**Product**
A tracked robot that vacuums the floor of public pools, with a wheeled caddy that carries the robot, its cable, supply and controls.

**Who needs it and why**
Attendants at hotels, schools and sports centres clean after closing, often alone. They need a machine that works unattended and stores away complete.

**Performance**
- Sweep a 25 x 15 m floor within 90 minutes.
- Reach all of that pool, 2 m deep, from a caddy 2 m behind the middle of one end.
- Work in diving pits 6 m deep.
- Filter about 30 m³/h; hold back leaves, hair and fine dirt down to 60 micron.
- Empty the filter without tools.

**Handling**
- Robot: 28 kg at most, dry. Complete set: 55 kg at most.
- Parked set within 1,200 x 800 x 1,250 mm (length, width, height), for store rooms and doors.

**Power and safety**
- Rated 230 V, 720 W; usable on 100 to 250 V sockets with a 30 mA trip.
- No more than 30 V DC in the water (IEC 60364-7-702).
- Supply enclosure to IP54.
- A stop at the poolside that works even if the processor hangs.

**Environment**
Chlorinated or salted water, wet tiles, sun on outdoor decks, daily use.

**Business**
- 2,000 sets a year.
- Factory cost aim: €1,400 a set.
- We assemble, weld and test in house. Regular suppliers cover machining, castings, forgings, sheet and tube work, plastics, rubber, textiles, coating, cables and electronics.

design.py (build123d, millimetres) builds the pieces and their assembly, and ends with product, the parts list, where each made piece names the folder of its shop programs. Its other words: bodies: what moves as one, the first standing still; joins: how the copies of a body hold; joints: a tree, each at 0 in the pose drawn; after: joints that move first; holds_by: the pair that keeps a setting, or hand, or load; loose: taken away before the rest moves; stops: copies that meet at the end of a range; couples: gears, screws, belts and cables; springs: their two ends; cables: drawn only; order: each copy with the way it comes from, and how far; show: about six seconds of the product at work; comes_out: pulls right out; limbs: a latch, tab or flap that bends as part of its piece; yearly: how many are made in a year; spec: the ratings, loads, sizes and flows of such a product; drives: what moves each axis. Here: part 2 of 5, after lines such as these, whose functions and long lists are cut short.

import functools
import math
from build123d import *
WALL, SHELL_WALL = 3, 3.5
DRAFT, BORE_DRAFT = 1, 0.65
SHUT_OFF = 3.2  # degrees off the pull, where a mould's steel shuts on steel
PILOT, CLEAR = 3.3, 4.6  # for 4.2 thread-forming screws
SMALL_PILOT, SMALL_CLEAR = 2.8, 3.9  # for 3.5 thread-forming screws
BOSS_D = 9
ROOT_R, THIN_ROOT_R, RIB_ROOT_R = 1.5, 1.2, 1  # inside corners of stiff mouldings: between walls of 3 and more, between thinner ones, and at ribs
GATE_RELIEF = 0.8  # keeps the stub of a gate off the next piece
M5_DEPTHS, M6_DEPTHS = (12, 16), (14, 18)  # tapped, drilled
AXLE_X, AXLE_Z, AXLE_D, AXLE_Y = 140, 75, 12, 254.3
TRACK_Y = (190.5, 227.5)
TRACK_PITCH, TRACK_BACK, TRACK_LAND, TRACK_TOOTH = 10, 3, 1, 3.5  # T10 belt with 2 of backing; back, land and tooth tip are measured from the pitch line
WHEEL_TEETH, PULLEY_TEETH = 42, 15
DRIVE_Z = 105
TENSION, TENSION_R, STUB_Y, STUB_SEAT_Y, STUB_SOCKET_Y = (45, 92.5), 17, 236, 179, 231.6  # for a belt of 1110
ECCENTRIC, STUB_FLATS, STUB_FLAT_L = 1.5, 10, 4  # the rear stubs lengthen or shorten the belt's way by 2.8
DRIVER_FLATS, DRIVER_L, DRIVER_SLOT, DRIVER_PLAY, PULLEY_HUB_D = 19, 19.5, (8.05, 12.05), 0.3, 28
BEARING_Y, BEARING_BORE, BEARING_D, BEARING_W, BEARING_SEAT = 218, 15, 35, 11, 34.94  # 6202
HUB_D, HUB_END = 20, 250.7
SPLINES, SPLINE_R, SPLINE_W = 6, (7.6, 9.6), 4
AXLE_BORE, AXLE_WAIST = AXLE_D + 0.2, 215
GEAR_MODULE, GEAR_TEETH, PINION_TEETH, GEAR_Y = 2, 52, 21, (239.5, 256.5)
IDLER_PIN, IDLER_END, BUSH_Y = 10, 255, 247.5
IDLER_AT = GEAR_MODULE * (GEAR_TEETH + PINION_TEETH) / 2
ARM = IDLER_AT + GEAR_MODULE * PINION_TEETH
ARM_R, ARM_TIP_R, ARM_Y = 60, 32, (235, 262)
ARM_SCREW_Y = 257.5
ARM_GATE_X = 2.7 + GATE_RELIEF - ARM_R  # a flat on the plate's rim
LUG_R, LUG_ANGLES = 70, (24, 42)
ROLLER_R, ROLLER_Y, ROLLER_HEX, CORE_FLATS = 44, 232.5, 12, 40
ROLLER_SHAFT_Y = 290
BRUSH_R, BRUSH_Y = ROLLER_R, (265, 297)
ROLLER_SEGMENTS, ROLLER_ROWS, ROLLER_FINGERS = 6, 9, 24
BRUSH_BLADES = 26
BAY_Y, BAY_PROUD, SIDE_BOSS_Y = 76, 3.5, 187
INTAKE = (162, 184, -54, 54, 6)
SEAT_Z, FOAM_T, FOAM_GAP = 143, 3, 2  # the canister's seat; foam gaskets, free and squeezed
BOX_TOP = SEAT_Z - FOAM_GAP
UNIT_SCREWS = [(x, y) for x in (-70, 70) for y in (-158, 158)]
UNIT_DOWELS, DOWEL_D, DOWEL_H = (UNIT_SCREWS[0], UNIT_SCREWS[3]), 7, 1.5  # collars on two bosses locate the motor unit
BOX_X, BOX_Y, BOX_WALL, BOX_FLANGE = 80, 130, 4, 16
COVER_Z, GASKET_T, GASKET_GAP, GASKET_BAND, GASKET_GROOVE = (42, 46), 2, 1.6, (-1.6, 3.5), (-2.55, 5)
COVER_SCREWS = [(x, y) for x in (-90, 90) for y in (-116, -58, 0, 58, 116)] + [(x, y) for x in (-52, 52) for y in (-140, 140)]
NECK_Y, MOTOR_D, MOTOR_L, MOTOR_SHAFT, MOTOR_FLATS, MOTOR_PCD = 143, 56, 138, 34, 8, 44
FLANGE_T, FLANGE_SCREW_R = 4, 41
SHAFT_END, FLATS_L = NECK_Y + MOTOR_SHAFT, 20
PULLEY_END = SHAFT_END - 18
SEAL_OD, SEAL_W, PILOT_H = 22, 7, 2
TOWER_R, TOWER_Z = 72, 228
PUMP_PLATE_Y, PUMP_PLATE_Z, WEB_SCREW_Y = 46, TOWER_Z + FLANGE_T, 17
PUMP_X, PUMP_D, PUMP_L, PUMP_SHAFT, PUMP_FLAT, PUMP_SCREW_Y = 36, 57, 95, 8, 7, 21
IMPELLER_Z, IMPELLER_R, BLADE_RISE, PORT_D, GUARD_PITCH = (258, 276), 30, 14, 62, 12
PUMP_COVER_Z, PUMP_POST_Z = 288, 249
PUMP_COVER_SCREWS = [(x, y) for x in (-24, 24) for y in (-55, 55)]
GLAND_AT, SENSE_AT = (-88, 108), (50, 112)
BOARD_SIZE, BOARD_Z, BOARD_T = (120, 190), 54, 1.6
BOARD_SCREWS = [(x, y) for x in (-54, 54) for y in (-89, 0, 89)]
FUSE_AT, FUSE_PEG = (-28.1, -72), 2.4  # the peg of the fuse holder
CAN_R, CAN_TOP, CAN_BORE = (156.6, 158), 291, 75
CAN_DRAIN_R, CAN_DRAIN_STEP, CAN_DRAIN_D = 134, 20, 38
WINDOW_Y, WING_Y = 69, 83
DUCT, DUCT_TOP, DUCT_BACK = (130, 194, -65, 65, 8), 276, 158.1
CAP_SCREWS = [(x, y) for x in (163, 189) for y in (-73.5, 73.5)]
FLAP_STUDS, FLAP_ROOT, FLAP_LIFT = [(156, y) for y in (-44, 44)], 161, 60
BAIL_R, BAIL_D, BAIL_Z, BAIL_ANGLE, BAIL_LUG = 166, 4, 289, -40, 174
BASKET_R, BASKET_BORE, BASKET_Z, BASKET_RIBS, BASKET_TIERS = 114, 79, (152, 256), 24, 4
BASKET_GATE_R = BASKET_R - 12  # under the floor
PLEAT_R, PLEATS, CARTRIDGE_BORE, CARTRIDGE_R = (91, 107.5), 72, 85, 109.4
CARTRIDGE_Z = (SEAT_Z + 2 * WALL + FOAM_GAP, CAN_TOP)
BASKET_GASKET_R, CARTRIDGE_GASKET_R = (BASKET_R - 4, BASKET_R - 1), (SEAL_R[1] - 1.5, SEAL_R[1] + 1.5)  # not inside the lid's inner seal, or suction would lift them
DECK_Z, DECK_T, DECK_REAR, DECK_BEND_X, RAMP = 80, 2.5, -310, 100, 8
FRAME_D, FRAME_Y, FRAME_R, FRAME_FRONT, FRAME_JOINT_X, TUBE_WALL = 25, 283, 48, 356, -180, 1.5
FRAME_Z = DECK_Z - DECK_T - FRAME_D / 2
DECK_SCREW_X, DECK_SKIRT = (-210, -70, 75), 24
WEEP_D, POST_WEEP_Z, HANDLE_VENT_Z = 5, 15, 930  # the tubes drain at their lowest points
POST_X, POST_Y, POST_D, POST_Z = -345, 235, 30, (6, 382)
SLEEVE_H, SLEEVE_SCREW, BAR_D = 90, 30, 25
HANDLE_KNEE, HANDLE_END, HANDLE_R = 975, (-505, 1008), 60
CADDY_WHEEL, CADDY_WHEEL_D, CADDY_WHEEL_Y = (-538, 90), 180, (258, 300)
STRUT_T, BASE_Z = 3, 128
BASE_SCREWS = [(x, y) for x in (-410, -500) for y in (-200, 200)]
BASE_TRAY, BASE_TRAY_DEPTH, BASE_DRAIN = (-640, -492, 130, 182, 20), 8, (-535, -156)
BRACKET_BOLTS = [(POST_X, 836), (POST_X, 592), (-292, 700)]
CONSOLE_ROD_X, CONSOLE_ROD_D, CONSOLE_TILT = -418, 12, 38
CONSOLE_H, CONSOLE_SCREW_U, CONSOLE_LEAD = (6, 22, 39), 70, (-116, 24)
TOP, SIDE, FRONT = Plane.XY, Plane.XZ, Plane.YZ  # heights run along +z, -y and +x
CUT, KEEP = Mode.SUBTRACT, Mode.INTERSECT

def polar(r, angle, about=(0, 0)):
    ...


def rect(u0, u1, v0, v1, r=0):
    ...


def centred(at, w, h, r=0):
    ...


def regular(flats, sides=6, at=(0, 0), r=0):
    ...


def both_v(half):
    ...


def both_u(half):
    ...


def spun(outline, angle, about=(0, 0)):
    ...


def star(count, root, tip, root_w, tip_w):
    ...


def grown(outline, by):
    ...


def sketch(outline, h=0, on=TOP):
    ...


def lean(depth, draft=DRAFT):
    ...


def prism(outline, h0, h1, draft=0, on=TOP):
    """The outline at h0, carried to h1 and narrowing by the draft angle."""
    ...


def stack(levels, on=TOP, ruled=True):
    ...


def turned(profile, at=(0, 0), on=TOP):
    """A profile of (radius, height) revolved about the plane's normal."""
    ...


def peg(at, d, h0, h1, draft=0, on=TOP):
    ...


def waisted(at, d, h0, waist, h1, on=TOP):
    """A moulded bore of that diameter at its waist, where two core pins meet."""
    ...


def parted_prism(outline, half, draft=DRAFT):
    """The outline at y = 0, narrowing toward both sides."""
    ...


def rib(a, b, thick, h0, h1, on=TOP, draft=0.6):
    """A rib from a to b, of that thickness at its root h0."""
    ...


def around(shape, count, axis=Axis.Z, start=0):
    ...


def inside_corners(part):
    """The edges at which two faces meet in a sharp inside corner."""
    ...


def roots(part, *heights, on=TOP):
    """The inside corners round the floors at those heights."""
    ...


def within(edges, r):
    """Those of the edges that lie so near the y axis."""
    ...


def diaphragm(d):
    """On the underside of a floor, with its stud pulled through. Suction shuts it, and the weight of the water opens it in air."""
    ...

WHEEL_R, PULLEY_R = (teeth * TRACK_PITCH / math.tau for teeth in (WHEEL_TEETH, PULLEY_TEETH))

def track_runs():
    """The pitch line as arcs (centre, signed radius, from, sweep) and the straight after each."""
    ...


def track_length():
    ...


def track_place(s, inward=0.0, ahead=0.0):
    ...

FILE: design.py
def track_line(inward):
    edges, s = [], 0
    for _, r, _, sweep, straight in track_runs():
        spots = [track_place(s + d, inward) for d in (0, r * sweep / 2, r * sweep, r * sweep + straight)]
        edges += [Edge.make_three_point_arc(*spots[:3]), Edge.make_line(*spots[2:])]
        s += r * sweep + straight
    return Wire(edges)


def track_teeth():
    """Where the teeth stand along the pitch line; one lies on top of the pulley."""
    count, runs = round(track_length() / TRACK_PITCH), track_runs()
    top = sum(r * sweep + straight for _, r, _, sweep, straight in runs[:2]) + runs[2][1] * runs[2][3] / 2
    return [top + k * track_length() / count for k in range(count)]


def wheel_angle(end):
    """The angle of a groove in the front or rear wheel, which has a tooth of the track in it."""
    x, z = max((track_place(s) for s in track_teeth()), key=lambda p: end * p[0])
    return math.degrees(math.atan2(z - AXLE_Z, x - end * AXLE_X))


def make_track():
    with BuildPart() as track:
        with BuildSketch(SIDE):
            add(Face(track_line(-TRACK_BACK), [track_line(TRACK_LAND)]))
            add([sketch([track_place(s, *spot) for spot in ((0.4, -2.85), (TRACK_TOOTH, -1.75), (TRACK_TOOTH, 1.75), (0.4, 2.85))][::-1]) for s in track_teeth()])
        extrude(amount=(TRACK_Y[1] - TRACK_Y[0]) / 2, both=True)
    return track.part


def grooved(teeth, shrink=0.0):
    """The rim that the track's teeth lie in, grooved for T10."""
    tip, root = (teeth * TRACK_PITCH / math.tau - depth - shrink for depth in (TRACK_LAND, TRACK_TOOTH + 0.3))
    spots = [(tip, -3), (root, -1.9), (root, 1.9), (tip, 3)]
    return [polar(q, 360 * k / teeth + math.degrees((side + math.copysign(shrink, side)) / q)) for k in range(teeth) for q, side in spots]


def axle_bore(h0, h1, reamed):
    """Cored with draft from both ends, and opened to its running size."""
    return peg((0, 0), AXLE_BORE, h0, h1, on=SIDE) if reamed else waisted((0, 0), AXLE_BORE - 1, h0, AXLE_WAIST, h1, SIDE)


def spline(tight=0.0):
    """The tapered end of a wheel's hub, on which the gear is pressed."""
    return prism(grown(star(SPLINES, *SPLINE_R, SPLINE_W, SPLINE_W), -tight / 2), GEAR_Y[0], HUB_END, 0.6, SIDE)


def make_track_wheel(reamed=True):
    inner, web = SIDE_BOSS_Y + 0.3, TRACK_Y[0] - 0.3
    with BuildPart() as wheel:
        add(stack([(grooved(WHEEL_TEETH), web), (grooved(WHEEL_TEETH, 0.4), TRACK_Y[1])], SIDE))
        add(peg((0, 0), 2 * WHEEL_R - 13.4, web, TRACK_Y[1], -BORE_DRAFT, SIDE), mode=CUT)
        add(peg((0, 0), 2 * (WHEEL_R + TRACK_BACK - 1), inner, web, on=SIDE))
        add(around(rib((9, 0), (WHEEL_R - 5.5, 0), 2.4, web - 1, TRACK_Y[1] - 6, SIDE), 9, Axis.Y))
        add(peg((0, 0), HUB_D - 0.3, GEAR_Y[0], web, -0.6, SIDE))
        fillet(within(inside_corners(wheel.part), WHEEL_R - 6), THIN_ROOT_R)
        add(spline())
        add(axle_bore(inner, HUB_END, reamed), mode=CUT)
    return wheel.part


def double_flat(d, flats, h0, h1, on=SIDE):
    return peg((0, 0), d, h0, h1, on=on) & prism(centred((0, 0), flats, 2 * d), h0, h1, on=on)


def driver_outline(play=0.0):
    return spun(regular(DRIVER_FLATS + play), 30)


def make_pulley_driver():
    """A steel hexagon on the two flats of the motor's shaft, along z. Its play in the pulley takes up the offset between motor and bearing."""
    with BuildPart() as driver:
        with BuildSketch():
            add(sketch(driver_outline()))
            Rectangle(*DRIVER_SLOT, mode=CUT)
        extrude(amount=DRIVER_L)
    return driver.part


def make_drive_pulley(bored=True):
    """Its long hub reaches through the chassis onto the driver."""
    web, hub, seat, end = TRACK_Y[0] - 0.3, PULLEY_HUB_D / 2, BEARING_SEAT / 2, BEARING_Y + BEARING_W
    mouth = DRIVER_PLAY + 2 * lean(SHAFT_END - PULLEY_END, 0.55)
    with BuildPart() as pulley:
        add(stack([(grooved(PULLEY_TEETH), web), (grooved(PULLEY_TEETH, 0.35), end)], SIDE))
        add(turned([(0, PULLEY_END), (hub - 0.3, PULLEY_END), (hub, web - WALL), (PULLEY_R - TRACK_LAND, web - WALL), (PULLEY_R - TRACK_LAND, web), (0, web)], on=SIDE))
        add(turned([(0, SHAFT_END + WALL), (hub - 3.4, SHAFT_END + WALL), (hub - 3.2, web), (seat - 0.8, web), (seat - 0.35, end), (0, end)], on=SIDE), mode=CUT)
        add([rib(polar(seat - 2.5, a), polar(seat + 0.5, a), 2.2, web - 1, BEARING_Y, SIDE) for a in range(0, 360, 90)])
        fillet(roots(pulley.part, SHAFT_END + WALL, web - WALL, on=SIDE), ROOT_R)
        fillet(within(roots(pulley.part, web, on=SIDE), seat), RIB_ROOT_R)
        add(stack([(driver_outline(play), h) for play, h in ((mouth + 1.6, PULLEY_END), (mouth, PULLEY_END + 0.8), (DRIVER_PLAY, SHAFT_END))], SIDE), mode=CUT)
        if bored:
            add(turned([(0, BEARING_Y), (seat, BEARING_Y), (seat, end - 0.5), (seat + 0.5, end), (0, end)], on=SIDE), mode=CUT)
    return pulley.part


def make_tension_roller(reamed=True):
    y0, y1, y2, hub = SIDE_BOSS_Y + 0.3, TRACK_Y[1] + 0.5, STUB_SOCKET_Y - 0.3, AXLE_BORE / 2 + 2.6
    rim = [(TENSION_R - 3.1, y1), (TENSION_R - 2.6, y0 + 2), (TENSION_R - 0.45, y0 + 2), (TENSION_R, y1), (TENSION_R + 3.5, y1 + 0.4), (TENSION_R + 3.5, y1 + WALL)]
    with BuildPart() as roller:
        add(turned([(0, y0), (hub - 0.5, y0), (hub, y1), *rim, (hub, y1 + WALL), (hub, y2), (0, y2)], on=SIDE))
        add(axle_bore(y0, y2, reamed), mode=CUT)
    return roller.part


def tapped_hole(thread, depths, h, way, on=TOP):
    """Into a face at h; way is the sense of the plane's normal in which it runs."""
    return [peg((0, 0), d, h, h + way * depth, on=on) for d, depth in zip((thread, {5: 4.2, 6: 5}[thread]), depths)]


def tapped_rod(d, length, thread, depths):
    """A round bar along z from 0, chamfered and tapped at both ends."""
    with BuildPart() as rod:
        Cylinder(d / 2, length, align=(Align.CENTER, Align.CENTER, Align.MIN))
        chamfer(rod.edges().filter_by(GeomType.CIRCLE), 0.5)
        add(tapped_hole(thread, depths, 0, 1) + tapped_hole(thread, depths, length, -1), mode=CUT)
    return rod.part


def make_axle():
    return tapped_rod(AXLE_D, 2 * AXLE_Y, 6, M6_DEPTHS)


def make_tension_stub():
    return tapped_rod(AXLE_D, STUB_Y - SIDE_BOSS_Y, 5, M5_DEPTHS)


def make_eccentric_stub():
    """Its tapped holes lie off centre. Turned by its flats it tensions the track, and its two screws lock it."""
    length = STUB_Y - SIDE_BOSS_Y
    with BuildPart() as stub:
        Cylinder(AXLE_D / 2, length, align=(Align.CENTER, Align.CENTER, Align.MIN))
        chamfer(stub.edges().filter_by(GeomType.CIRCLE), 0.5)
        with BuildSketch(TOP.offset(length)):
            Rectangle(2 * AXLE_D, 2 * AXLE_D)
            Rectangle(2 * AXLE_D, STUB_FLATS, mode=CUT)
        extrude(amount=-STUB_FLAT_L, mode=CUT)
        with Locations((ECCENTRIC, 0)):
            add(tapped_hole(5, M5_DEPTHS, 0, 1) + tapped_hole(5, M5_DEPTHS, length, -1), mode=CUT)
    return stub.part


# ---- Arms and rollers
def teardrop():
    slope = math.asin((ARM_R - ARM_TIP_R) / ARM)
    return both_v([(-ARM_R, ARM_R * math.tan(math.pi / 4 + slope / 2), ARM_R), (ARM + ARM_TIP_R, ARM_TIP_R * math.tan(math.pi / 4 - slope / 2), ARM_TIP_R)])


def arm_vents(way, reach=8):
    """The drain slots in the rim: through the upper flank (1), the lower (-1) or the tip (0)."""
    if way:
        return [prism(rect(ARM - 9, ARM + 5, way * (ARM_TIP_R - 6), way * (ARM_TIP_R + reach)), 246.7, 249.3, on=SIDE)]
    return [prism(rect(ARM + ARM_TIP_R - 5, ARM + ARM_TIP_R + reach, -5.5, 5.5), y - 1.3, y + 1.3, on=SIDE) for y in (243, 251)]


def make_arm_cover():
    y0, y1 = ARM_Y
    with BuildPart() as cover:
        add(prism(teardrop(), y0, y1, DRAFT, SIDE))
        fillet(cover.faces().sort_by(Axis.Y)[0].edges(), 4)
        for side in (-1, 1):
            a, b = (180 + side * angle for angle in LUG_ANGLES)
            lug = [polar(ARM_R - 2, a), polar(LUG_R, a), (*polar(LUG_R + 1, (a + b) / 2), 40), polar(LUG_R, b), polar(ARM_R - 2, b)]
            add(prism(lug, y0, y1 - 4, 0.6, SIDE))
            add(prism(grown(lug, -2.4), y0, y1 - 6.5, 0.6, SIDE), mode=CUT)
        add(prism(grown(teardrop(), -2.5), y0, y1 - 2.8, DRAFT, SIDE), mode=CUT)
        add([peg((0, 0), 25.4, y1 - 1, 251, 1, SIDE), peg((IDLER_AT, 0), 14, y1 - 1, IDLER_END, 1, SIDE), peg((ARM, 0), HUB_D + 6, y1 - 1, BUSH_Y + 0.4, 1, SIDE)])
        fillet(roots(cover.part, y1 - 2.8, on=SIDE), ROOT_R)
        add([peg((0, 0), 20, y1, AXLE_Y - 0.3, 1, SIDE), peg((IDLER_AT, 0), 9, y1, ARM_SCREW_Y, 1, SIDE)], mode=CUT)
        fillet(roots(cover.part, y1 - 6.5, on=SIDE), RIB_ROOT_R)
        with BuildSketch(SIDE.offset(BUSH_Y)):
            Circle(AXLE_D / 2 + 0.15)
            with Locations((IDLER_AT, 0)):
                Circle(CLEAR / 2)
        extrude(amount=20, mode=CUT)
        add(peg((ARM, 0), HUB_D + 0.05, BUSH_Y, y1, 0.6, SIDE), mode=CUT)
        add([slot for way in (-1, 0, 1) for slot in arm_vents(way)], mode=CUT)
    return cover.part


def make_arm_plate():
    y0, y1 = ARM_Y[0], ARM_Y[0] + WALL
    with BuildPart() as plate:
        extrude(sketch(grown(teardrop(), -2.7), y0, SIDE), WALL, dir=(0, -1, 0))
        split(bisect_by=FRONT.offset(ARM_GATE_X), keep=Keep.TOP)
        add([peg((0, 0), HUB_D + 6, y0 + 1, TRACK_Y[1] + 1.3, 1, SIDE), peg((ARM, 0), HUB_D + 6, y1 - 1, GEAR_Y[0] - 0.3, 1, SIDE)])
        add([peg((IDLER_AT, 0), 14, y1 - 1, GEAR_Y[0] - 0.3, 1, SIDE), peg((IDLER_AT, 0), IDLER_PIN, y1, IDLER_END, 0.6, SIDE)])
        add([waisted((x, 0), HUB_D + 0.1, TRACK_Y[1], y0, GEAR_Y[0], SIDE) for x in (0, ARM)] + [peg((IDLER_AT, 0), PILOT, IDLER_END, y1, 0.6, SIDE)], mode=CUT)
    return plate.part


def involute(teeth, h, less=0.0):
    """A spur gear's outline, 20 degrees, with a tooth on +u, so much under its full size all round."""
    pitch = GEAR_MODULE * teeth / 2
    base, root, tip = pitch * math.cos(math.radians(20)), pitch - 1.25 * GEAR_MODULE - less, pitch + GEAR_MODULE - less
    unrolled = lambda r: math.tan(math.acos(min(base / r, 1))) - math.acos(min(base / r, 1))
    half = lambda r: math.degrees(math.pi / 2 / teeth - less / base + unrolled(pitch) - unrolled(r))
    low, edges = max(base, root + 0.3), []
    for k in range(teeth):
        spot = lambda r, side, step=k: polar(r, 360 * step / teeth + side * half(r))
        edges += [Edge.make_line(spot(root, -1), spot(low, -1)), Edge.make_three_point_arc(spot(low, -1), spot(pitch, -1), spot(tip, -1)), Edge.make_line(spot(tip, -1), spot(tip, 1))]
        edges += [Edge.make_three_point_arc(spot(tip, 1), spot(pitch, 1), spot(low, 1)), Edge.make_line(spot(low, 1), spot(root, 1)), Edge.make_line(spot(root, 1), spot(root, -1, k + 1))]
    return SIDE.offset(h) * Wire(edges)


def spur_gear(teeth, full, thin, web=0.0):
    """The teeth's draft runs from one face to the other. The idler's runs against its mates', so that the flanks bear all along, with 0.4 of backlash."""
    way, inside = math.copysign(1, thin - full), GEAR_MODULE * (teeth - 2.5) - 6
    with BuildPart() as gear:
        add(Solid.make_loft([involute(teeth, full), involute(teeth, thin, lean(thin - full, BORE_DRAFT))], ruled=True))
        add(peg((0, 0), inside, thin, full + way * (web + WALL), 1, SIDE), mode=CUT)
        if web:
            add(peg((0, 0), inside, full, full + way * web, 1, SIDE), mode=CUT)
    return gear.part


def make_wheel_gear():
    with BuildPart() as gear:
        add(spur_gear(GEAR_TEETH, *GEAR_Y))
        add(peg((0, 0), HUB_D + 3.4, GEAR_Y[0] + 1, HUB_END, 0.6, SIDE))
        add(around(rib((10.5, 0), (GEAR_MODULE * GEAR_TEETH / 2 - 4.5, 0), 2, GEAR_Y[0] + 2, HUB_END - 1, SIDE), 6, Axis.Y))
        add(spline(0.04), mode=CUT)
    return gear.part


def make_idler_gear():
    end = IDLER_END - 0.3
    with BuildPart() as gear:
        add(spur_gear(PINION_TEETH, *GEAR_Y[::-1], GEAR_Y[1] - end))
        add(peg((0, 0), 15.6, end - 1, GEAR_Y[0], 0.6, SIDE))
        add(peg((0, 0), IDLER_PIN + 0.2, GEAR_Y[0], IDLER_END, 0.6, SIDE), mode=CUT)
    return gear.part


def journal():
    r = HUB_D / 2 - 0.08
    return turned([(0, ROLLER_Y), (r - 0.08, ROLLER_Y), (r, GEAR_Y[0]), (r + 0.1, GEAR_Y[0]), (r + 0.1 - lean(BRUSH_Y[0] - GEAR_Y[0], 0.8), BRUSH_Y[0]), (0, BRUSH_Y[0])], on=SIDE)


def shaft_bore(h0, waist, h1):
    return stack([(regular(ROLLER_HEX + 0.04 + 2 * lean(h - waist, 0.6)), h) for h in sorted({h0, waist, h1})], SIDE)


def make_roller_pinion():
    with BuildPart() as gear:
        add(spur_gear(PINION_TEETH, *GEAR_Y))
        add(journal())
        add(shaft_bore(ROLLER_Y, GEAR_Y[0], BRUSH_Y[0]), mode=CUT)
    return gear.part


def make_roller_journal():
    """The roller's idle end."""
    y0, y1 = GEAR_Y[0], BUSH_Y
    with BuildPart() as bush:
        add(journal())
        add(peg((0, 0), HUB_D + 6, y0, y0 + WALL, on=SIDE))
        add(around(rib((9, 0), (12.5, 0), 2, y0 + 2, y1, SIDE), 6, Axis.Y, 30))
        add(shaft_bore(ROLLER_Y, GEAR_Y[0], BRUSH_Y[0]), mode=CUT)
    return bush.part


def make_roller_shaft():
    with BuildPart() as shaft:
        extrude(sketch(regular(ROLLER_HEX), 0, SIDE), ROLLER_SHAFT_Y, both=True)
        add([cut for side in (-1, 1) for cut in tapped_hole(5, M5_DEPTHS, side * ROLLER_SHAFT_Y, -side, SIDE)], mode=CUT)
    return shaft.part


def core_section():
    """The extruded core's outline and its holes."""
    inner, outer = ROLLER_HEX / 2 + 2.3, CORE_FLATS / 2 - 2.5
    side = lambda x: x * math.tan(math.pi / 6) - 1.15
    return regular(CORE_FLATS), [regular(ROLLER_HEX + 0.3)] + [spun([(inner, -side(inner)), (outer, -side(outer)), (outer, side(outer)), (inner, side(inner))], 60 * k) for k in range(6)]


def make_roller_core():
    outline, holes = core_section()
    with BuildPart() as core:
        extrude(sketch(outline, 0, SIDE), ROLLER_Y, both=True)
        extrude([sketch(hole, 0, SIDE) for hole in holes], ROLLER_Y, both=True, mode=CUT)
    return core.part


SEGMENT_L = 2 * ROLLER_Y / ROLLER_SEGMENTS


def brush_segment(hand):
    """Rows of soft fingers, each turned on from the last, so that they form a spiral."""
    pitch, hub = SEGMENT_L / ROLLER_ROWS, CORE_FLATS / 2 + 5
    row = prism(star(ROLLER_FINGERS, hub + 3, ROLLER_R - 0.1, 5.6, 2), -3, 3, on=SIDE) & turned([(hub - 1, -2.1), (ROLLER_R + 1, -1.2), (ROLLER_R + 1, 1.2), (hub - 1, 2.1)], on=SIDE)
    with BuildPart() as segment:
        add(peg((0, 0), 2 * hub, -SEGMENT_L / 2, SEGMENT_L / 2, on=SIDE))
        add([Pos(0, pitch * k, 0) * row.rotate(Axis.Y, hand * k * 720 / ROLLER_FINGERS / ROLLER_ROWS) for k in range(-(ROLLER_ROWS // 2), ROLLER_ROWS // 2 + 1)])
        add(stack([(regular(CORE_FLATS + more), h) for more, h in ((0.6, -SEGMENT_L / 2), (-0.1, 0), (0.6, SEGMENT_L / 2))], SIDE), mode=CUT)
    return segment.part


def make_brush_segment_right():
    return brush_segment(1)


def make_brush_segment_left():
    return brush_segment(-1)


def make_corner_brush():
    y0, y1 = BRUSH_Y
    middle, blades = (y0 + y1) / 2, star(BRUSH_BLADES, 26, BRUSH_R, 3.8, 1.3)
    with BuildPart() as brush:
        add([stack([(spun(blades, angle), middle), (spun(star(BRUSH_BLADES, 25.8, BRUSH_R - 0.2, 3.5, 1), angle), end)], SIDE) for angle, end in ((0, y0), (180 / BRUSH_BLADES, y1))])
        add(turned([(10, y0), (22.6, y0), (22.2, y1 - 4), (10.4, y1 - 4)], on=SIDE), mode=CUT)
        add([shaft_bore(y0, ROLLER_SHAFT_Y, ROLLER_SHAFT_Y), peg((0, 0), 5.4, y0, y1, on=SIDE), peg((0, 0), 12, y1, ROLLER_SHAFT_Y + 2.5, 1, SIDE)], mode=CUT)
    return brush.part


# ---- Motor unit
BOX_Z = COVER_Z[1] + GASKET_GAP


def box_outline(grow=0.0):
    return grown(rect(-BOX_X, BOX_X, -BOX_Y, BOX_Y, 16), grow)


def box_body(wall=0.0):
    return prism(box_outline(-wall), BOX_TOP - wall, BOX_Z, -DRAFT).fuse(peg((0, 0), 2 * (TOWER_R - wall), TOWER_Z - wall, BOX_TOP - 5, -DRAFT))


def seal_boss(at, h, on=TOP):
    """Stands on a motor's seat at h, round its pilot and lip seal."""
    r, top = SEAL_OD / 2 + 3, h + PILOT_H + SEAL_W
    return turned([(0, h + 1), (r + 1.5, h + 1), (r + 1.5, h + FLANGE_T), (r + 0.2, h + FLANGE_T, 0.8), (r, top, 0.8), (0, top)], at, on)


def seal_bore(at, h, reamed, on=TOP):
    r, top = SEAL_OD / 2, h + PILOT_H + SEAL_W
    return turned([(0, h), (r + 0.5, h), (r, h + 0.5), (r, top), (0, top)], at, on) if reamed else peg(at, SEAL_OD - 2, h - 1, top, on=on)


FLANGE_SCREWS = [polar(FLANGE_SCREW_R, a) for a in (45, 135, 225, 315)]
MOTOR_SCREWS = [polar(MOTOR_PCD / 2, a) for a in (0, 90, 180, 270)]
PUMPS = [(PUMP_X, 0), (-PUMP_X, 0)]
PUMP_SCREWS = [(x, y) for x, _ in PUMPS for y in (-PUMP_SCREW_Y, PUMP_SCREW_Y)]
PUMP_PLATE_SCREWS = [(x, side * (PUMP_PLATE_Y - 6)) for x, _ in PUMPS for side in (-1, 1)]
PUMP_PLATE_SCREWS += [(0, side * WEB_SCREW_Y) for side in (-1, 1)]  # hold the web between the motors, and the O-rings in it, up against the plate
RING_D, PUMP_RING_D, RING_CORD, RING_DEPTH = 59, 62, 2, 1.56


def ring_groove(at, bore, face, on=TOP):
    middle = (bore + RING_CORD) / 2
    return turned(rect(middle - 1.35, middle + 1.35, face - RING_DEPTH, face), at, on)


def neck_bore(side):
    """The motor's gear case is the spigot that centres it."""
    return peg((0, DRIVE_Z), MOTOR_D + 0.1, side * (BOX_Y - 6), side * NECK_Y, -0.55, SIDE)


def gland_hole(end, reach=BOX_X + 5):
    return peg(*((SENSE_AT, 12.4) if end > 0 else (GLAND_AT, 25.5)), end * (BOX_X - 5), end * reach, on=FRONT)


def make_motor_housing():
    with BuildPart() as housing:
        add(box_body())
        add(prism(box_outline(BOX_FLANGE), BOX_Z, BOX_Z + BOX_WALL, 2))
        add([peg(at, BOSS_D, BOX_Z + 1, BOX_Z + 16, 1) for at in COVER_SCREWS])
        for side in (-1, 1):
            add(peg((0, DRIVE_Z), MOTOR_D + 10.2, side * (BOX_Y - 2), side * NECK_Y, 1, SIDE))
            add([peg((x, DRIVE_Z + z), BOSS_D, side * (BOX_Y - 2), side * NECK_Y, 1, SIDE) for x, z in FLANGE_SCREWS])
            add(rib((-50, side * 105), (50, side * 105), WALL, BOX_TOP - 1, SEAT_Z))  # the canister stands on these
        add([peg(at, BOSS_D, TOWER_Z - 1, PUMP_POST_Z, 1) for at in PUMP_COVER_SCREWS])
        add(box_body(BOX_WALL).cut(*[peg(at, BOSS_D, TOWER_Z - 1, TOWER_Z - 16, 1) for at in PUMP_PLATE_SCREWS]), mode=CUT)
        fillet(roots(housing.part, BOX_Z + BOX_WALL, BOX_TOP - BOX_WALL, BOX_TOP, TOWER_Z - BOX_WALL), ROOT_R)
        fillet(inside_corners(housing.part).filter_by(GeomType.ELLIPSE), RIB_ROOT_R)
        add([peg(at, PUMP_D + 0.5, TOWER_Z - BOX_WALL, TOWER_Z, -1) for at in PUMPS] + [ring_groove(at, PUMP_RING_D, TOWER_Z) for at in PUMPS], mode=CUT)
        add([peg(at, PILOT, PUMP_POST_Z, TOWER_Z) for at in PUMP_COVER_SCREWS] + [peg(at, PILOT, TOWER_Z, TOWER_Z - 13.5) for at in PUMP_PLATE_SCREWS], mode=CUT)
        add([peg(at, PILOT, BOX_Z, BOX_Z + 13.5) for at in COVER_SCREWS], mode=CUT)
        for side in (-1, 1):
            add([neck_bore(side), gland_hole(side), ring_groove((0, DRIVE_Z), RING_D, NECK_Y, SIDE).rotate(Axis.Z, 90 + 90 * side)], mode=CUT)
            add([peg((x, DRIVE_Z + z), PILOT, side * NECK_Y, side * (NECK_Y - 13.5), on=SIDE) for x, z in FLANGE_SCREWS], mode=CUT)
    return housing.part

def make_pump_plate(machined=True, stock=0.0):
    """Both pump motors hang on it, and the whole flow runs over it: their 58 W warm it by some 10 K."""
    with BuildPart() as plate:
        with BuildSketch(TOP.offset(TOWER_Z - stock)) as outline:
            Circle(TOWER_R - 0.5)
            Rectangle(2 * TOWER_R, 2 * PUMP_PLATE_Y, mode=KEEP)
            fillet(outline.vertices(), 10)
            with Locations(*PUMP_PLATE_SCREWS):
                Circle(CLEAR / 2, mode=CUT)
            with Locations(*PUMP_SCREWS):
                Circle(2.2, mode=CUT)
        extrude(amount=FLANGE_T + stock)
        add([seal_boss(at, TOWER_Z) for at in PUMPS])
        add([seal_bore(at, TOWER_Z, machined) for at in PUMPS], mode=CUT)
    return plate.part


def make_housing_cover():
    z0, z1 = COVER_Z
    with BuildPart() as cover:
        add(prism(box_outline(BOX_FLANGE), z1, z0, 2))
        add([prism(centred((x, y * 0.96), 18, 32, 8), z1, z0, 2) for x, y in UNIT_SCREWS])
        add([peg(at, 7.4, z1 - 1, BOARD_Z, 1) for at in BOARD_SCREWS])
        add(prism(box_outline(BOX_FLANGE), z1, BOX_Z, 2).cut(prism(box_outline(GASKET_GROOVE[1]), z1, BOX_Z, -2)))  # the housing is screwed down on this land
        add(prism(box_outline(GASKET_GROOVE[0]), z1, z1 + 4, 1).cut(prism(box_outline(GASKET_GROOVE[0] - 2.4), z1, z1 + 4, -1)))
        add([rib((-82, y), (82, y), 2.8, z0 + 1, z0 - 10.5) for y in range(-110, 111, 20)] + [rib((x, -128), (x, 128), 2.8, z0 + 1, z0 - 10.5) for x in (-40, 0, 40)])
        add([peg(at, 2.3, BOARD_Z, z1 - 1) for at in BOARD_SCREWS] + [peg(at, DOWEL_D, z0, z0 + DOWEL_H, 3) for at in UNIT_DOWELS], mode=CUT)
        with BuildSketch(TOP.offset(z0)):
            with Locations(*COVER_SCREWS, *UNIT_SCREWS):
                Circle(CLEAR / 2)
        extrude(amount=BOX_Z - z0, mode=CUT)
    return cover.part


GASKET_OUTLINES = [box_outline(grow) for grow in GASKET_BAND[::-1]]


def make_housing_gasket():
    return flat_gasket(*GASKET_OUTLINES, GASKET_T)


def make_motor_flange(machined=True, stock=0.0):
    """Carries the track motor's 17 W of loss to the water in the hull."""
    with BuildPart() as flange:
        with BuildSketch(SIDE.offset(NECK_Y - stock)):
            RectangleRounded(70, 70, 6)
            with Locations(*FLANGE_SCREWS):
                Circle(CLEAR / 2, mode=CUT)
            with Locations(*MOTOR_SCREWS):
                Circle(2.7, mode=CUT)
        extrude(amount=FLANGE_T + stock)
        add(seal_boss((0, 0), NECK_Y, SIDE))
        add(seal_bore((0, 0), NECK_Y, machined, SIDE), mode=CUT)
    return flange.part


def motor_case(d, length, shaft, screws, thread):
    """Its face lies on z = 0, and the shaft points up."""
    with BuildPart() as case:
        revolve(sketch([(shaft / 2 + 0.1, PILOT_H), (SEAL_OD / 2 - 0.05, PILOT_H), (SEAL_OD / 2 - 0.05, 0), (d / 2, 0, 0.5), (d / 2, -0.4 * length), (d / 2 - 1.5, -0.4 * length), (d / 2 - 1.5, -length + 12), (d / 2 - 4, -length + 12), (d / 2 - 4, -length, 3), (0, -length), (0, -30), (shaft / 2 + 0.1, -30)], 0, SIDE))
        with Locations(*screws):
            Hole(thread / 2, 10)
    return case.part


def make_drive_motor():
    return motor_case(MOTOR_D, MOTOR_L, AXLE_D, MOTOR_SCREWS, 5)


def make_drive_motor_shaft():
    with BuildPart() as shaft:
        add(peg((0, 0), AXLE_D, -29.9, MOTOR_SHAFT - FLATS_L))
        add(double_flat(AXLE_D, MOTOR_FLATS, MOTOR_SHAFT - FLATS_L, MOTOR_SHAFT, TOP))
        chamfer(shaft.faces().sort_by(Axis.Z)[-1].edges(), 0.6)
    return shaft.part


def make_pump_motor():
    return motor_case(PUMP_D, PUMP_L, PUMP_SHAFT, [(0, -PUMP_SCREW_Y), (0, PUMP_SCREW_Y)], 4)


def pump_flat(play, z0, z1, draft=0):
    return peg((0, 0), PUMP_SHAFT + play, z1, z0, draft) & prism(rect(-6, PUMP_FLAT - PUMP_SHAFT / 2 + play / 2, -6, 6), z1, z0, draft)


def make_pump_motor_shaft():
    z0, z1 = (z - TOWER_Z for z in IMPELLER_Z)
    with BuildPart() as shaft:
        add([peg((0, 0), PUMP_SHAFT, -29.9, z0), pump_flat(0, z0, z1 - WALL)])
        add(peg((0, 0), 4, z1 - 14, z1), mode=CUT)
    return shaft.part


def blade_sections(below, above):
    """A blade at its root and tip, with its chord across y."""
    low, high = ((IMPELLER_Z[1] - IMPELLER_Z[0] + way * BLADE_RISE) / 2 for way in (-1, 1))
    return [([(-chord, low - below), (chord, high - below), (chord, high + above), (-chord, low + above)], r) for chord, r in ((4, 5.5), (20, IMPELLER_R + 1))]


def make_impeller():
    h = IMPELLER_Z[1] - IMPELLER_Z[0]
    with BuildPart() as impeller:
        add(around(stack(blade_sections(1.4, 1.4), FRONT), 4))
        add(peg((0, 0), 2 * IMPELLER_R, -1, h + 1), mode=KEEP)
        add(peg((0, 0), 15.4, 0, h, 0.55))
        add([pump_flat(0.02, 0, h - WALL, -BORE_DRAFT), peg((0, 0), 4.3, 0, h)], mode=CUT)
    return impeller.part


def make_pump_cover():
    top, mouth, r = PUMP_COVER_Z, IMPELLER_Z[0] - 4, PORT_D / 2
    with BuildPart() as cover:
        add(peg((0, 0), 2 * TOWER_R, top - WALL, top))
        add([peg(at, PORT_D + 6.4, top - 1, mouth, 0.8) for at in PUMPS] + [peg(at, 15.6, top - 1, PUMP_POST_Z, 0.8) for at in PUMP_COVER_SCREWS])
        fillet(roots(cover.part, top - WALL), THIN_ROOT_R)
        add([turned([(0, mouth), (r + 0.9, mouth), (r - 0.05, mouth + 2), (r - 0.4, top), (0, top)], at) for at in PUMPS], mode=CUT)
        for x, y in ((x, (k - 1.5) * GUARD_PITCH) for x, _ in PUMPS for k in range(4)):  # bars against fingers
            half = math.sqrt((r + 1) ** 2 - y**2)
            add(rib((x - half, y), (x + half, y), 2, top, top - 7))
        add([peg(at, 10.4, top, PUMP_POST_Z + WALL, 0.8) for at in PUMP_COVER_SCREWS], mode=CUT)
        add([peg(at, CLEAR, PUMP_POST_Z, top) for at in PUMP_COVER_SCREWS], mode=CUT)
    return cover.part


def bare_board(outline, holes):
    with BuildPart() as board:
        with BuildSketch():
            add(sketch(outline))
            with Locations(*holes):
                Circle(1.6, mode=CUT)
        extrude(amount=BOARD_T)
    return board.part


def make_control_board():
    with BuildPart() as board:
        add(bare_board(centred((0, 0), *BOARD_SIZE), BOARD_SCREWS))
        add(peg(FUSE_AT, FUSE_PEG, 0, BOARD_T), mode=CUT)
    return board.part


# ---- Filter
def can_cone(grow=0.0, z0=SEAT_Z):
    return turned([(0, z0), (CAN_R[0] + grow, z0), (CAN_R[1] + grow, CAN_TOP), (0, CAN_TOP)])


def can_windows():
    """From each duct into the canister. The water enters off centre, and swirls."""
    return around(prism(rect(135, 170, -WINDOW_Y, WINDOW_Y), DUCT_TOP, CAN_TOP, -0.55).fuse(prism(rect(135, 170, -58, 24), 236, DUCT_TOP, -1)), 2)


CAN_DRAINS = [polar(CAN_DRAIN_R, end + k * CAN_DRAIN_STEP) for end in (0, 180) for k in (-1, 0, 1)]


def make_canister(drilled=True):
    lug = rect(150, BAIL_LUG + WALL, -11, 11, 2)
    with BuildPart() as canister:
        add(around(prism(rect(*DUCT), SEAT_Z, DUCT_TOP, -0.8), 2))
        add(around(Compound([peg(at, 7.6, DUCT_TOP, DUCT_TOP - 13, 1).fuse(rib((at[0], at[1] * 0.88), at, 2.4, DUCT_TOP, DUCT_TOP - 13)) for at in CAP_SCREWS]), 2))
        add(around(prism(lug, DUCT_TOP, DUCT_TOP - WALL).fuse(prism(rect(BAIL_LUG, BAIL_LUG + WALL, -9, 9), DUCT_TOP, BAIL_Z + 6, 0.6), rib((150, 0), (BAIL_LUG + 2, 0), 2.4, DUCT_TOP - 1, DUCT_TOP - 16)), 2, start=BAIL_ANGLE))
        add(can_cone())
        add(around(prism(grown(rect(*DUCT), -2.8), SEAT_Z + WALL, DUCT_TOP, -0.8).cut(peg((0, 0), 2 * DUCT_BACK, SEAT_Z, CAN_TOP, 0.55)), 2), mode=CUT)
        add([can_cone(-2.8, SEAT_Z + WALL), peg((0, 0), 2 * CAN_BORE, SEAT_Z, SEAT_Z + WALL)], mode=CUT)
        add(can_windows(), mode=CUT)
        fillet(inside_corners(canister.part).filter_by(lambda edge: edge.bounding_box().size.Z > 100), ROOT_R)
        fillet(roots(canister.part, SEAT_Z + WALL), THIN_ROOT_R)
        groove = both_u([(3, SEAT_Z + WALL - GATE_RELIEF), (6, SEAT_Z + WALL)])
        add(turned([(BASKET_GATE_R + u, z) for u, z in groove]), mode=CUT)  # for the stub of the basket's gate
        add(around(prism(grown(rect(*INTAKE), -0.5), SEAT_Z, SEAT_Z + WALL), 2), mode=CUT)
        add(around(Compound([peg(at, 3, SEAT_Z, SEAT_Z + WALL) for at in FLAP_STUDS] + [peg(at, SMALL_PILOT, DUCT_TOP, DUCT_TOP - 11.5) for at in CAP_SCREWS]), 2), mode=CUT)
        with BuildSketch(TOP.offset(SEAT_Z)):  # drains
            with Locations(*CAN_DRAINS):
                Circle(2.5)
                with PolarLocations(11.8, 6):
                    Circle(5)
        extrude(amount=WALL, mode=CUT)
        if drilled:
            add(around(peg((0, BAIL_Z), BAIL_D + 0.4, BAIL_LUG - 1, BAIL_LUG + 5, on=FRONT), 2, start=BAIL_ANGLE), mode=CUT)
    return canister.part


def make_filter_diaphragm():
    """Six of them empty the canister's 9 litres in about 15 s."""
    return diaphragm(CAN_DRAIN_D)


def make_drain_screen():
    """Of the basket's mesh, over three drains: it keeps the dirt in."""
    with BuildPart() as screen:
        with BuildSketch():
            SlotArc(Edge.make_three_point_arc(*CAN_DRAINS[:3]), CAN_DRAIN_D - 1)
            with Locations(*CAN_DRAINS[:3]):
                Circle(4, mode=CUT)
        extrude(amount=0.4)
    return screen.part


def flat_gasket(outline, hole, thickness):
    with BuildPart() as gasket:
        with BuildSketch():
            add(sketch(outline))
            add(sketch(hole), mode=CUT)
        extrude(amount=thickness)
    return gasket.part


SEAT_GASKET_R = (CAN_BORE + 0.2, BOX_X - 0.2)
DUCT_GASKET = [grown(rect(*INTAKE), by) for by in (3.2, 0)]


def make_seat_gasket():
    """Under the canister, between the hull's water and the pumps' clean side."""
    inner, outer = SEAT_GASKET_R
    return tube(2 * outer, outer - inner, FOAM_T)


def make_duct_gasket():
    return flat_gasket(*DUCT_GASKET, FOAM_T)


def make_basket_gasket():
    """Under the basket, between the dirty water and the pumps' clean side."""
    inner, outer = BASKET_GASKET_R
    return tube(2 * outer, outer - inner, FOAM_T)


def make_cartridge_gasket():
    inner, outer = CARTRIDGE_GASKET_R
    return tube(2 * outer, outer - inner, FOAM_T)


def make_inlet_flap():
    """Lies on the duct's floor, and lifts about the edge that its studs hold."""
    with BuildPart() as flap:
        extrude(sketch(rect(FLAP_STUDS[0][0] - 4.5, INTAKE[1] + 3, -57, 57, 4), 0), 2)
        Cylinder(DUCT_BACK + THIN_ROOT_R + 0.1, 10, mode=CUT)
        add([turned([(0, 1), (1.5, 1), (1.5, -WALL), (2.1, -WALL), (1, -WALL - 3), (0, -WALL - 3)], at) for at in FLAP_STUDS])
    return flap.part


def cap_roof(wall=0.0):
    return turned([(0, 270), (215, 270), (215, 280 - wall), (164, 286.4 - wall), (161 - wall, 286.4 - wall), (160.6 - wall, CAN_TOP - wall), (0, CAN_TOP - wall)])


def duct_hood(wall=0.0):
    return prism(grown(rect(120, *DUCT[1:]), 1.9 - wall), DUCT_TOP, CAN_TOP + 1, 1) & cap_roof(wall)


def cap_wings():
    """They fill the ends of the canister's window, and lap its wall beyond."""
    wings = prism(both_v([(120, WING_Y), (137, WING_Y), (150, DUCT[3])]), DUCT_TOP, CAN_TOP + 1, 1) & cap_roof()
    return wings.cut(can_cone(0.05).cut(prism(rect(100, 170, 0.05 - WINDOW_Y, WINDOW_Y - 0.05), DUCT_TOP, CAN_TOP, -0.55)))


def cap_mouth():
    return peg((0, 0), 2 * CAN_R[1] - 4, 270, 300, SHUT_OFF)


def make_duct_cap():
    with BuildPart() as cap:
        add([duct_hood(), cap_wings()])
        add([prism(centred((x, y * 0.96), 9, 15, 4), DUCT_TOP, DUCT_TOP + 2.5) for x, y in CAP_SCREWS])
        add([duct_hood(2.5), cap_mouth()], mode=CUT)
        add([peg(at, SMALL_CLEAR, DUCT_TOP, DUCT_TOP + 3) for at in CAP_SCREWS], mode=CUT)
    return cap.part


BAIL_BEND, BAIL_END = 6, BAIL_LUG + WALL + 3.4


def bail_path():
    """A half hoop with both ends bent outward, along x."""
    x = math.sqrt((BAIL_R + BAIL_BEND) ** 2 - BAIL_BEND**2)
    angle = math.degrees(math.atan2(BAIL_BEND, x))
    turn = [(x, 0), polar(BAIL_BEND, 225 + angle / 2, (x, BAIL_BEND)), polar(BAIL_R, angle)]
    back = [(-u, v) for u, v in turn[::-1]]
    return Wire([Edge.make_line((BAIL_END, 0), turn[0]), Edge.make_three_point_arc(*turn), Edge.make_three_point_arc(turn[2], (0, BAIL_R), back[0]), Edge.make_three_point_arc(*back), Edge.make_line(back[2], (-BAIL_END, 0))])


def swept(path, d, wall=0):
    with BuildPart() as tube:
        with BuildSketch(Plane(path @ 0, z_dir=path % 0)):
            Circle(d / 2)
            if wall:
                Circle(d / 2 - wall, mode=CUT)
        sweep(path=path)
    return tube.part


def make_bail():
    """Of hard-drawn wire; it is sprung into the canister's lugs."""
    return swept(bail_path(), BAIL_D)


def tier_face(k, rise):
    """A point on the outside of a tier of windows. Each tier stands 2 further out, so that the mould's halves meet in the windows."""
    tier = (BASKET_Z[1] - BASKET_Z[0]) / BASKET_TIERS
    return (BASKET_R + 2 * k + lean(1, BORE_DRAFT) * (rise[0] * tier + rise[1]), BASKET_Z[0] + (k + rise[0]) * tier + rise[1])


def basket_steps():
    return [tier_face(k, (end, 0)) for k in range(BASKET_TIERS) for end in (0, 1)]


def lattice():
    (z0, z1), r = BASKET_Z, BASKET_R
    hoops = [turned([tier_face(k - 1, (1, -1.5)), tier_face(k, (0, -1.5)), tier_face(k, (0, 1.5)), tier_face(k - 1, (1, 1.5))]) for k in range(1, BASKET_TIERS)]
    stave = turned([(r - 4.4, z0 - 4), (r - 1, z0 - 4), (r - 1, z0), *basket_steps(), (r + 7, z1), (r + 7, z1 + 2), (r + 3.8, z1 + 2)]) & prism(centred((r, 0), 40, 4.2), z0 - 4, z1 + 2, 0.55)
    return hoops + around(stave, BASKET_RIBS)


def make_basket():
    (z0, z1), r, floor, seat = BASKET_Z, BASKET_R, SEAT_Z + WALL, CARTRIDGE_Z[0]
    with BuildPart() as basket:
        revolve(sketch([(BASKET_BORE, floor), (r - 0.1, floor), (r, z0), (r - 1.6, z0), (r - 1.7, floor + WALL), (BASKET_BORE, floor + WALL)], 0, SIDE))
        add([turned(rect(q, q + 1.6, floor + 2, seat)) for q in (88, 95)])
        add(turned([basket_steps()[-1], (r + 8.4, z1), (r + 9.6, CAN_TOP - WALL), (CAN_R[1] - 3.3, CAN_TOP - WALL), (CAN_R[1] - 3.3, CAN_TOP), (r + 7.2, CAN_TOP, 2)]))
        add(lattice())
        add(turned([(r - 8, floor + 2.5), (r - 1.2, floor + 2.5), (r - 1.2, seat), (r - 7.9, seat)]))  # the floor's rim is raised, with room for the gasket under it
        add(turned([(r - 5.1, floor - 1), (r + 1, floor - 1), (r + 1, floor + FOAM_GAP), (r - 5, floor + FOAM_GAP)]), mode=CUT)
        with BuildSketch(TOP.offset(CAN_TOP)):
            for a in (90, 270):
                SlotArc(Edge.make_three_point_arc(*[polar(140, a + k * 11) for k in (-1, 0, 1)]), 16)
            with PolarLocations(CAN_R[1] - 4, 2, -27):
                Rectangle(7, 9)
        extrude(amount=-WALL, mode=CUT)
    return basket.part


def make_basket_mesh():
    (z0, z1), r = BASKET_Z, BASKET_R
    with BuildPart() as mesh:
        revolve(sketch([(r + 0.1, z0 - 3), (r + 0.5, z0 - 3), (r + 0.6, z0), (r + 8.9, z1), (r + 9, z1 + 3), (r + 8.55, z1 + 3), (r + 8.45, z1), (r + 0.15, z0)], 0, SIDE))
    return mesh.part


def cartridge_ring(outer):
    """A trough that the pleats are potted in."""
    with BuildPart() as ring:
        revolve(sketch([(CARTRIDGE_BORE, 0), (outer, 0), (outer, 2.5), (CARTRIDGE_R - 0.05, 2.5), (CARTRIDGE_R - 0.15, 7), (PLEAT_R[1] + 0.2, 7), (PLEAT_R[1] + 0.1, 2.5), (CARTRIDGE_BORE + 1.7, 2.5), (CARTRIDGE_BORE + 1.6, 7), (CARTRIDGE_BORE + 0.1, 7)], 0, SIDE))
    return ring.part


def make_cartridge_top():
    return cartridge_ring(BASKET_R + 6)


def make_cartridge_bottom():
    return cartridge_ring(CARTRIDGE_R)


PLEAT_H = CARTRIDGE_Z[1] - CARTRIDGE_Z[0] - 5


def make_pleat_pack():
    zigzag = lambda *radii: [polar(radii[k % 2], 180 * k / PLEATS) for k in range(2 * PLEATS)]
    with BuildPart() as pack:
        extrude(sketch(zigzag(PLEAT_R[0] + 2.4, PLEAT_R[1])), PLEAT_H)
        extrude(sketch(zigzag(PLEAT_R[0], PLEAT_R[1] - 2.4)), PLEAT_H, mode=CUT)
    return pack.part


def make_cartridge_cage():
    """An extruded net tube, which keeps the pleats from being drawn in."""
    r = PLEAT_R[0] - 0.2
    with BuildPart() as cage:
        add([turned(rect(r - 2, r, z, z + 4)) for z in (k * (PLEAT_H - 4) / 4 for k in range(5))])
        add(around(prism(rect(r - 2.2, r - 0.1, -1.5, 1.5), 0, PLEAT_H), 18))
    return cage.part


# ---- Caddy
def bent(points, radius):
    """A tube's centre line through its corner points."""
    points, edges = [Vector(p) for p in points], []
    start = points[0]
    for a, b, c in zip(points, points[1:], points[2:]):
        come, go = (b - a).normalized(), (c - b).normalized()
        half = math.acos(come.dot(go)) / 2
        reach = radius * math.tan(half)
        edges += [Edge.make_line(start, b - come * reach), Edge.make_three_point_arc(b - come * reach, b + (go - come).normalized() * radius * (1 / math.cos(half) - 1), b + go * reach)]
        start = b + go * reach
    return Wire(edges + [Edge.make_line(start, points[-1])])


def u_shape(half):
    return [(x, -y, z) for x, y, z in half] + half[::-1]


FRAME_REAR = POST_X + (POST_D + FRAME_D) / 2
FRONT_Z = FRAME_Z - lean(FRAME_FRONT - DECK_BEND_X, RAMP)
FRONT_FRAME_PATH = u_shape([(FRAME_JOINT_X, FRAME_Y, FRAME_Z), (DECK_BEND_X, FRAME_Y, FRAME_Z), (FRAME_FRONT, FRAME_Y, FRONT_Z)])
REAR_FRAME_PATH = u_shape([(FRAME_JOINT_X, FRAME_Y, FRAME_Z), (FRAME_REAR, FRAME_Y, FRAME_Z)])
HANDLE_PATH = u_shape([(POST_X, POST_Y, POST_Z[1]), (POST_X, POST_Y, HANDLE_KNEE), (HANDLE_END[0], POST_Y, HANDLE_END[1])])
DECK_SCREWS = [(x, y) for x in DECK_SCREW_X for y in (-FRAME_Y, FRAME_Y)]
DECK_Y = FRAME_Y + 7
CONSOLE_ROD_Z = HANDLE_KNEE + (HANDLE_END[1] - HANDLE_KNEE) * (CONSOLE_ROD_X - POST_X) / (HANDLE_END[0] - POST_X)
ROD_HALF = POST_Y - POST_D / 2
LOOP_D, LOOP_R = 10, 30
BEARER_D, BEARER_L = 16, 2 * FRAME_Y - FRAME_D
BAR_L = 2 * POST_Y - POST_D - 1
SPACER_D, SPACER_L = 16, CADDY_WHEEL_Y[0] - ROD_HALF - 0.5
LOOP_PATH = u_shape([(CONSOLE_ROD_D / 2, 160, 0), (72, 160, 0)])


def frame_tube(path):
    with BuildPart() as tube:
        add(swept(bent(path, FRAME_R), FRAME_D, TUBE_WALL))
        add([peg(at, PILOT, 0, DECK_Z) for at in DECK_SCREWS] + [peg((FRAME_FRONT, 0), WEEP_D, 0, FRONT_Z)], mode=CUT)  # through the bottom as well, to drain it
    return tube.part


def make_front_frame():
    return frame_tube(FRONT_FRAME_PATH)


def make_rear_frame():
    return frame_tube(REAR_FRAME_PATH)


def tube(d, wall, length):
    with BuildPart() as piece:
        with BuildSketch():
            Circle(d / 2)
            Circle(d / 2 - wall, mode=CUT)
        extrude(amount=length)
    return piece.part


def make_deck_bearer():
    return tube(BEARER_D, TUBE_WALL, BEARER_L)


def make_post():
    length = POST_Z[1] - POST_Z[0]
    with BuildPart() as post:
        add(tube(POST_D, TUBE_WALL, length))
        add([peg((0, z), d, -POST_D, 0, on=FRONT) for z, d in ((length - SLEEVE_SCREW, PILOT), (POST_WEEP_Z, WEEP_D))], mode=CUT)
    return post.part


def make_handle():
    with BuildPart() as handle:
        add(swept(bent(HANDLE_PATH, HANDLE_R), POST_D, TUBE_WALL))
        add([peg((y, POST_Z[1] + SLEEVE_SCREW), PILOT, POST_X - POST_D, POST_X, on=FRONT) for y in (-POST_Y, POST_Y)], mode=CUT)
        add([peg(at, 5.4, -300, 300, on=SIDE) for at in BRACKET_BOLTS[:2]] + [peg((POST_X, HANDLE_VENT_Z), WEEP_D, -POST_Y, 0, on=SIDE)], mode=CUT)
    return handle.part


def make_console_rod():
    with BuildPart() as rod:
        add(peg((0, 0), CONSOLE_ROD_D, -ROD_HALF, ROD_HALF, on=FRONT))
        add([peg((u, 0), 4.5, -10, 10) for u in (-CONSOLE_SCREW_U, CONSOLE_SCREW_U)], mode=CUT)
    return rod.part


def make_console_loop():
    return swept(bent(LOOP_PATH, LOOP_R), LOOP_D)


def make_cross_bar():
    return tube(BAR_D, TUBE_WALL, BAR_L)


DECK_BEND_R, DECK_SLOT = 6, (20, 4)
DECK_REACH = lean(DECK_BEND_R, RAMP / 2)
DECK_SLOTS = [(x + 30 * (row % 2), y) for row, y in enumerate(range(-240, 241, 60)) for x in range(-270, 330, 60) if abs(x + 30 * (row % 2) - DECK_BEND_X) > 32 and x + 30 * (row % 2) < 170]
DECK_KNEE = DECK_BEND_X + lean(FRAME_D / 2, RAMP / 2)
RAMP_L = (FRAME_FRONT - DECK_BEND_X) / math.cos(math.radians(RAMP)) + 5


DECK_END = DECK_KNEE + RAMP_L
SKIRTS = [(DECK_REAR, DECK_KNEE - 6), (DECK_KNEE + 6, DECK_END - 58)]


def deck_outline(skirt=0.0):
    """Seen square to the ramp, with its skirts unfolded to that width. The front corners are cut away inside the frame's bends."""
    (x0, x1), (x2, x3) = SKIRTS
    edge = [(x0, DECK_Y + skirt, 0), (x1, DECK_Y + skirt, 0), (x1, DECK_Y, 0), (x2, DECK_Y, 0), (x2, DECK_Y + skirt, 0), (x3, DECK_Y + skirt, 0)] if skirt else [(x0, DECK_Y, 0), (x3, DECK_Y, 0)]
    return both_v(edge + [(x3, DECK_Y - 52, 36), (DECK_END, DECK_Y - 58, 4)])


def make_deck():
    """Its skirts hang over the frame's tubes."""
    under, reach, inner, outer = DECK_Z - DECK_T, DECK_REACH, DECK_BEND_R, DECK_BEND_R + DECK_T
    knee = Axis((DECK_KNEE - reach, 0, under - inner), (0, 1, 0))
    skirt = [(DECK_Y, under), (DECK_Y + inner, under, inner), (DECK_Y + inner, DECK_Z - DECK_SKIRT), (DECK_Y + outer, DECK_Z - DECK_SKIRT), (DECK_Y + outer, DECK_Z, outer), (DECK_Y, DECK_Z)]
    with BuildPart() as deck:
        with BuildSketch(TOP.offset(under)):
            add(sketch(deck_outline()))
            with Locations(*DECK_SLOTS):
                SlotOverall(*DECK_SLOT, rotation=90, mode=CUT)
            with Locations(*DECK_SCREWS):
                Circle(CLEAR / 2, mode=CUT)
        extrude(amount=DECK_T)
        add([prism([(side * y, *rest) for y, *rest in skirt], x0, x1, on=FRONT) for x0, x1 in SKIRTS for side in (-1, 1)])
        flat = deck.part
        split(bisect_by=FRONT.offset(DECK_KNEE - reach), keep=Keep.BOTTOM)
        add(Solid.revolve(sketch(rect(-DECK_Y, DECK_Y, under, DECK_Z), DECK_KNEE - reach, FRONT), RAMP, knee))
        add((flat & prism(rect(DECK_KNEE + reach, 500, -400, 400), 0, 100)).translate((-2 * reach, 0, 0)).rotate(knee, RAMP))
    return deck.part


def make_foot_clip():
    """Snaps on the front tube from below."""
    r, half = FRAME_D / 2, 16
    foot = rect(-r - 1, r + 1, -FRONT_Z, -r + 5, 3)
    with BuildPart() as clip:
        add(parted_prism(foot, half))
        add(parted_prism(grown(foot, -WALL), half, -1), mode=CUT)
        add(turned([(0, -half), (r + 3, -half), (r + 3.3, 0), (r + 3, half), (0, half)], on=SIDE))
        add([waisted((0, 0), FRAME_D, -half, 0, half, SIDE), parted_prism(rect(-20, 20, 4.2, 30), half, -1)], mode=CUT)
    return clip.part


STRUT_OUTLINE = [(FRAME_REAR - FRAME_D / 2, BASE_Z - WALL - 2 * STRUT_T), (CADDY_WHEEL[0] - 20, BASE_Z - WALL - 2 * STRUT_T), (CADDY_WHEEL[0] - 20, CADDY_WHEEL[1] - 18, 10), (CADDY_WHEEL[0] + 30, CADDY_WHEEL[1] - 18)]
STRUT_OUTLINE += [(FRAME_REAR, FRAME_Z - 20), (FRAME_REAR, FRAME_Z - FRAME_D / 2), (FRAME_REAR - FRAME_D / 2, FRAME_Z - FRAME_D / 2, FRAME_D / 2)]  # cradles the frame's tube
STRUT_FLANGE = 32


def make_axle_strut_right():
    """Welded to post and frame; its flange carries the rear base."""
    x0, x1, top = STRUT_OUTLINE[1][0], STRUT_OUTLINE[0][0], BASE_Z - WALL
    section = [(-ROD_HALF, top - 2 * STRUT_T), (-ROD_HALF, top, 2 * STRUT_T), (STRUT_FLANGE - ROD_HALF, top), (STRUT_FLANGE - ROD_HALF, top - STRUT_T), (STRUT_T - ROD_HALF, top - STRUT_T, STRUT_T), (STRUT_T - ROD_HALF, top - 2 * STRUT_T)]
    with BuildPart() as strut:
        extrude(sketch(STRUT_OUTLINE, ROD_HALF, SIDE), STRUT_T, dir=(0, 1, 0))
        extrude(sketch(section, x0, FRONT), x1 - x0, dir=(1, 0, 0))
        add([peg(CADDY_WHEEL, AXLE_D + 0.3, 200, 230, on=SIDE)] + [peg(at, 5.4, top - 5, top) for at in BASE_SCREWS], mode=CUT)
    return strut.part


def make_axle_strut_left():
    with BuildPart() as strut:
        add(make_axle_strut_right())
        mirror(about=SIDE, mode=Mode.REPLACE)
    return strut.part


CADDY_AXLE_Y = CADDY_WHEEL_Y[1] + 6


def make_caddy_axle():
    with BuildPart() as axle:
        with BuildSketch():
            Circle(AXLE_D / 2)
        extrude(amount=CADDY_AXLE_Y, both=True)
    return axle.part


def make_wheel_spacer():
    return tube(SPACER_D, TUBE_WALL, SPACER_L)


def base_slab(wall=0.0):
    rows = [(-614, -313, 301, 82 - wall), (-612, -315, 297, 100 - wall / 2), (-606, -320, 281, 117 - wall * 0.8), (-596, -328, 248, BASE_Z - wall)]
    return stack([(rect(x0 + wall * f, x1 - wall * f, -y + wall * f, y - wall * f, 22 - wall), z) for (x0, x1, y, z), f in zip(rows, (1, 1, 0.7, 0.3))], ruled=False)


def mudguard(side, wall=0.0):
    def arch(r):
        x, z = CADDY_WHEEL
        return [(x - r - 3, 82 - wall), (x + r + 3, 82 - wall), (x + r - 4, z + r, r - 8), (x - r + 4, z + r, r - 8)]

    rows = [(121, 236), (121, 286), (116, 298), (101, 304)]
    hood = stack([(arch(r - wall * f), -side * (y - wall * g)) for (r, y), f, g in zip(rows, (1, 1, 0.75, 0.2), (0, 0.1, 0.7, 1))], SIDE)
    return hood & prism([(side * (240 + wall), 70), (side * (245 + wall), 230), (side * (301 - wall), 230), (side * (304 - wall), 70)], -700, -400, on=FRONT)


WHEEL_ARCH = [(CADDY_WHEEL[0] + x, CADDY_WHEEL[1] + z, *r) for x, z, *r in ((88, -30), (82, 94, 80), (-30, 94, 40), (-130, 72), (-130, -30))]


def wheel_opening(side):
    return prism(WHEEL_ARCH, -side * 252, -side * 330, on=SIDE)


def axle_notch():
    return prism(rect(CADDY_WHEEL[0] - 9, CADDY_WHEEL[0] + 9, 60, CADDY_WHEEL[1] + 10, 8), -260, 260, on=SIDE)


def post_collar(side, wall=0.0):
    return turned([(0, 84 - 2 * wall), (31 - wall, 84 - 2 * wall), (27 - wall, 135), (21.5 - wall, 181 - wall), (0, 181 - wall)], (POST_X, side * POST_Y))


def base_tray(side, wall=0.0):
    """A shallow step beside the supply, open to the rear."""
    x0, x1, y0, y1, r = BASE_TRAY
    return prism(grown(rect(x0, x1, *sorted((side * y0, side * y1)), r), wall * 0.7), BASE_Z - BASE_TRAY_DEPTH - wall, BASE_Z + 1, -25)
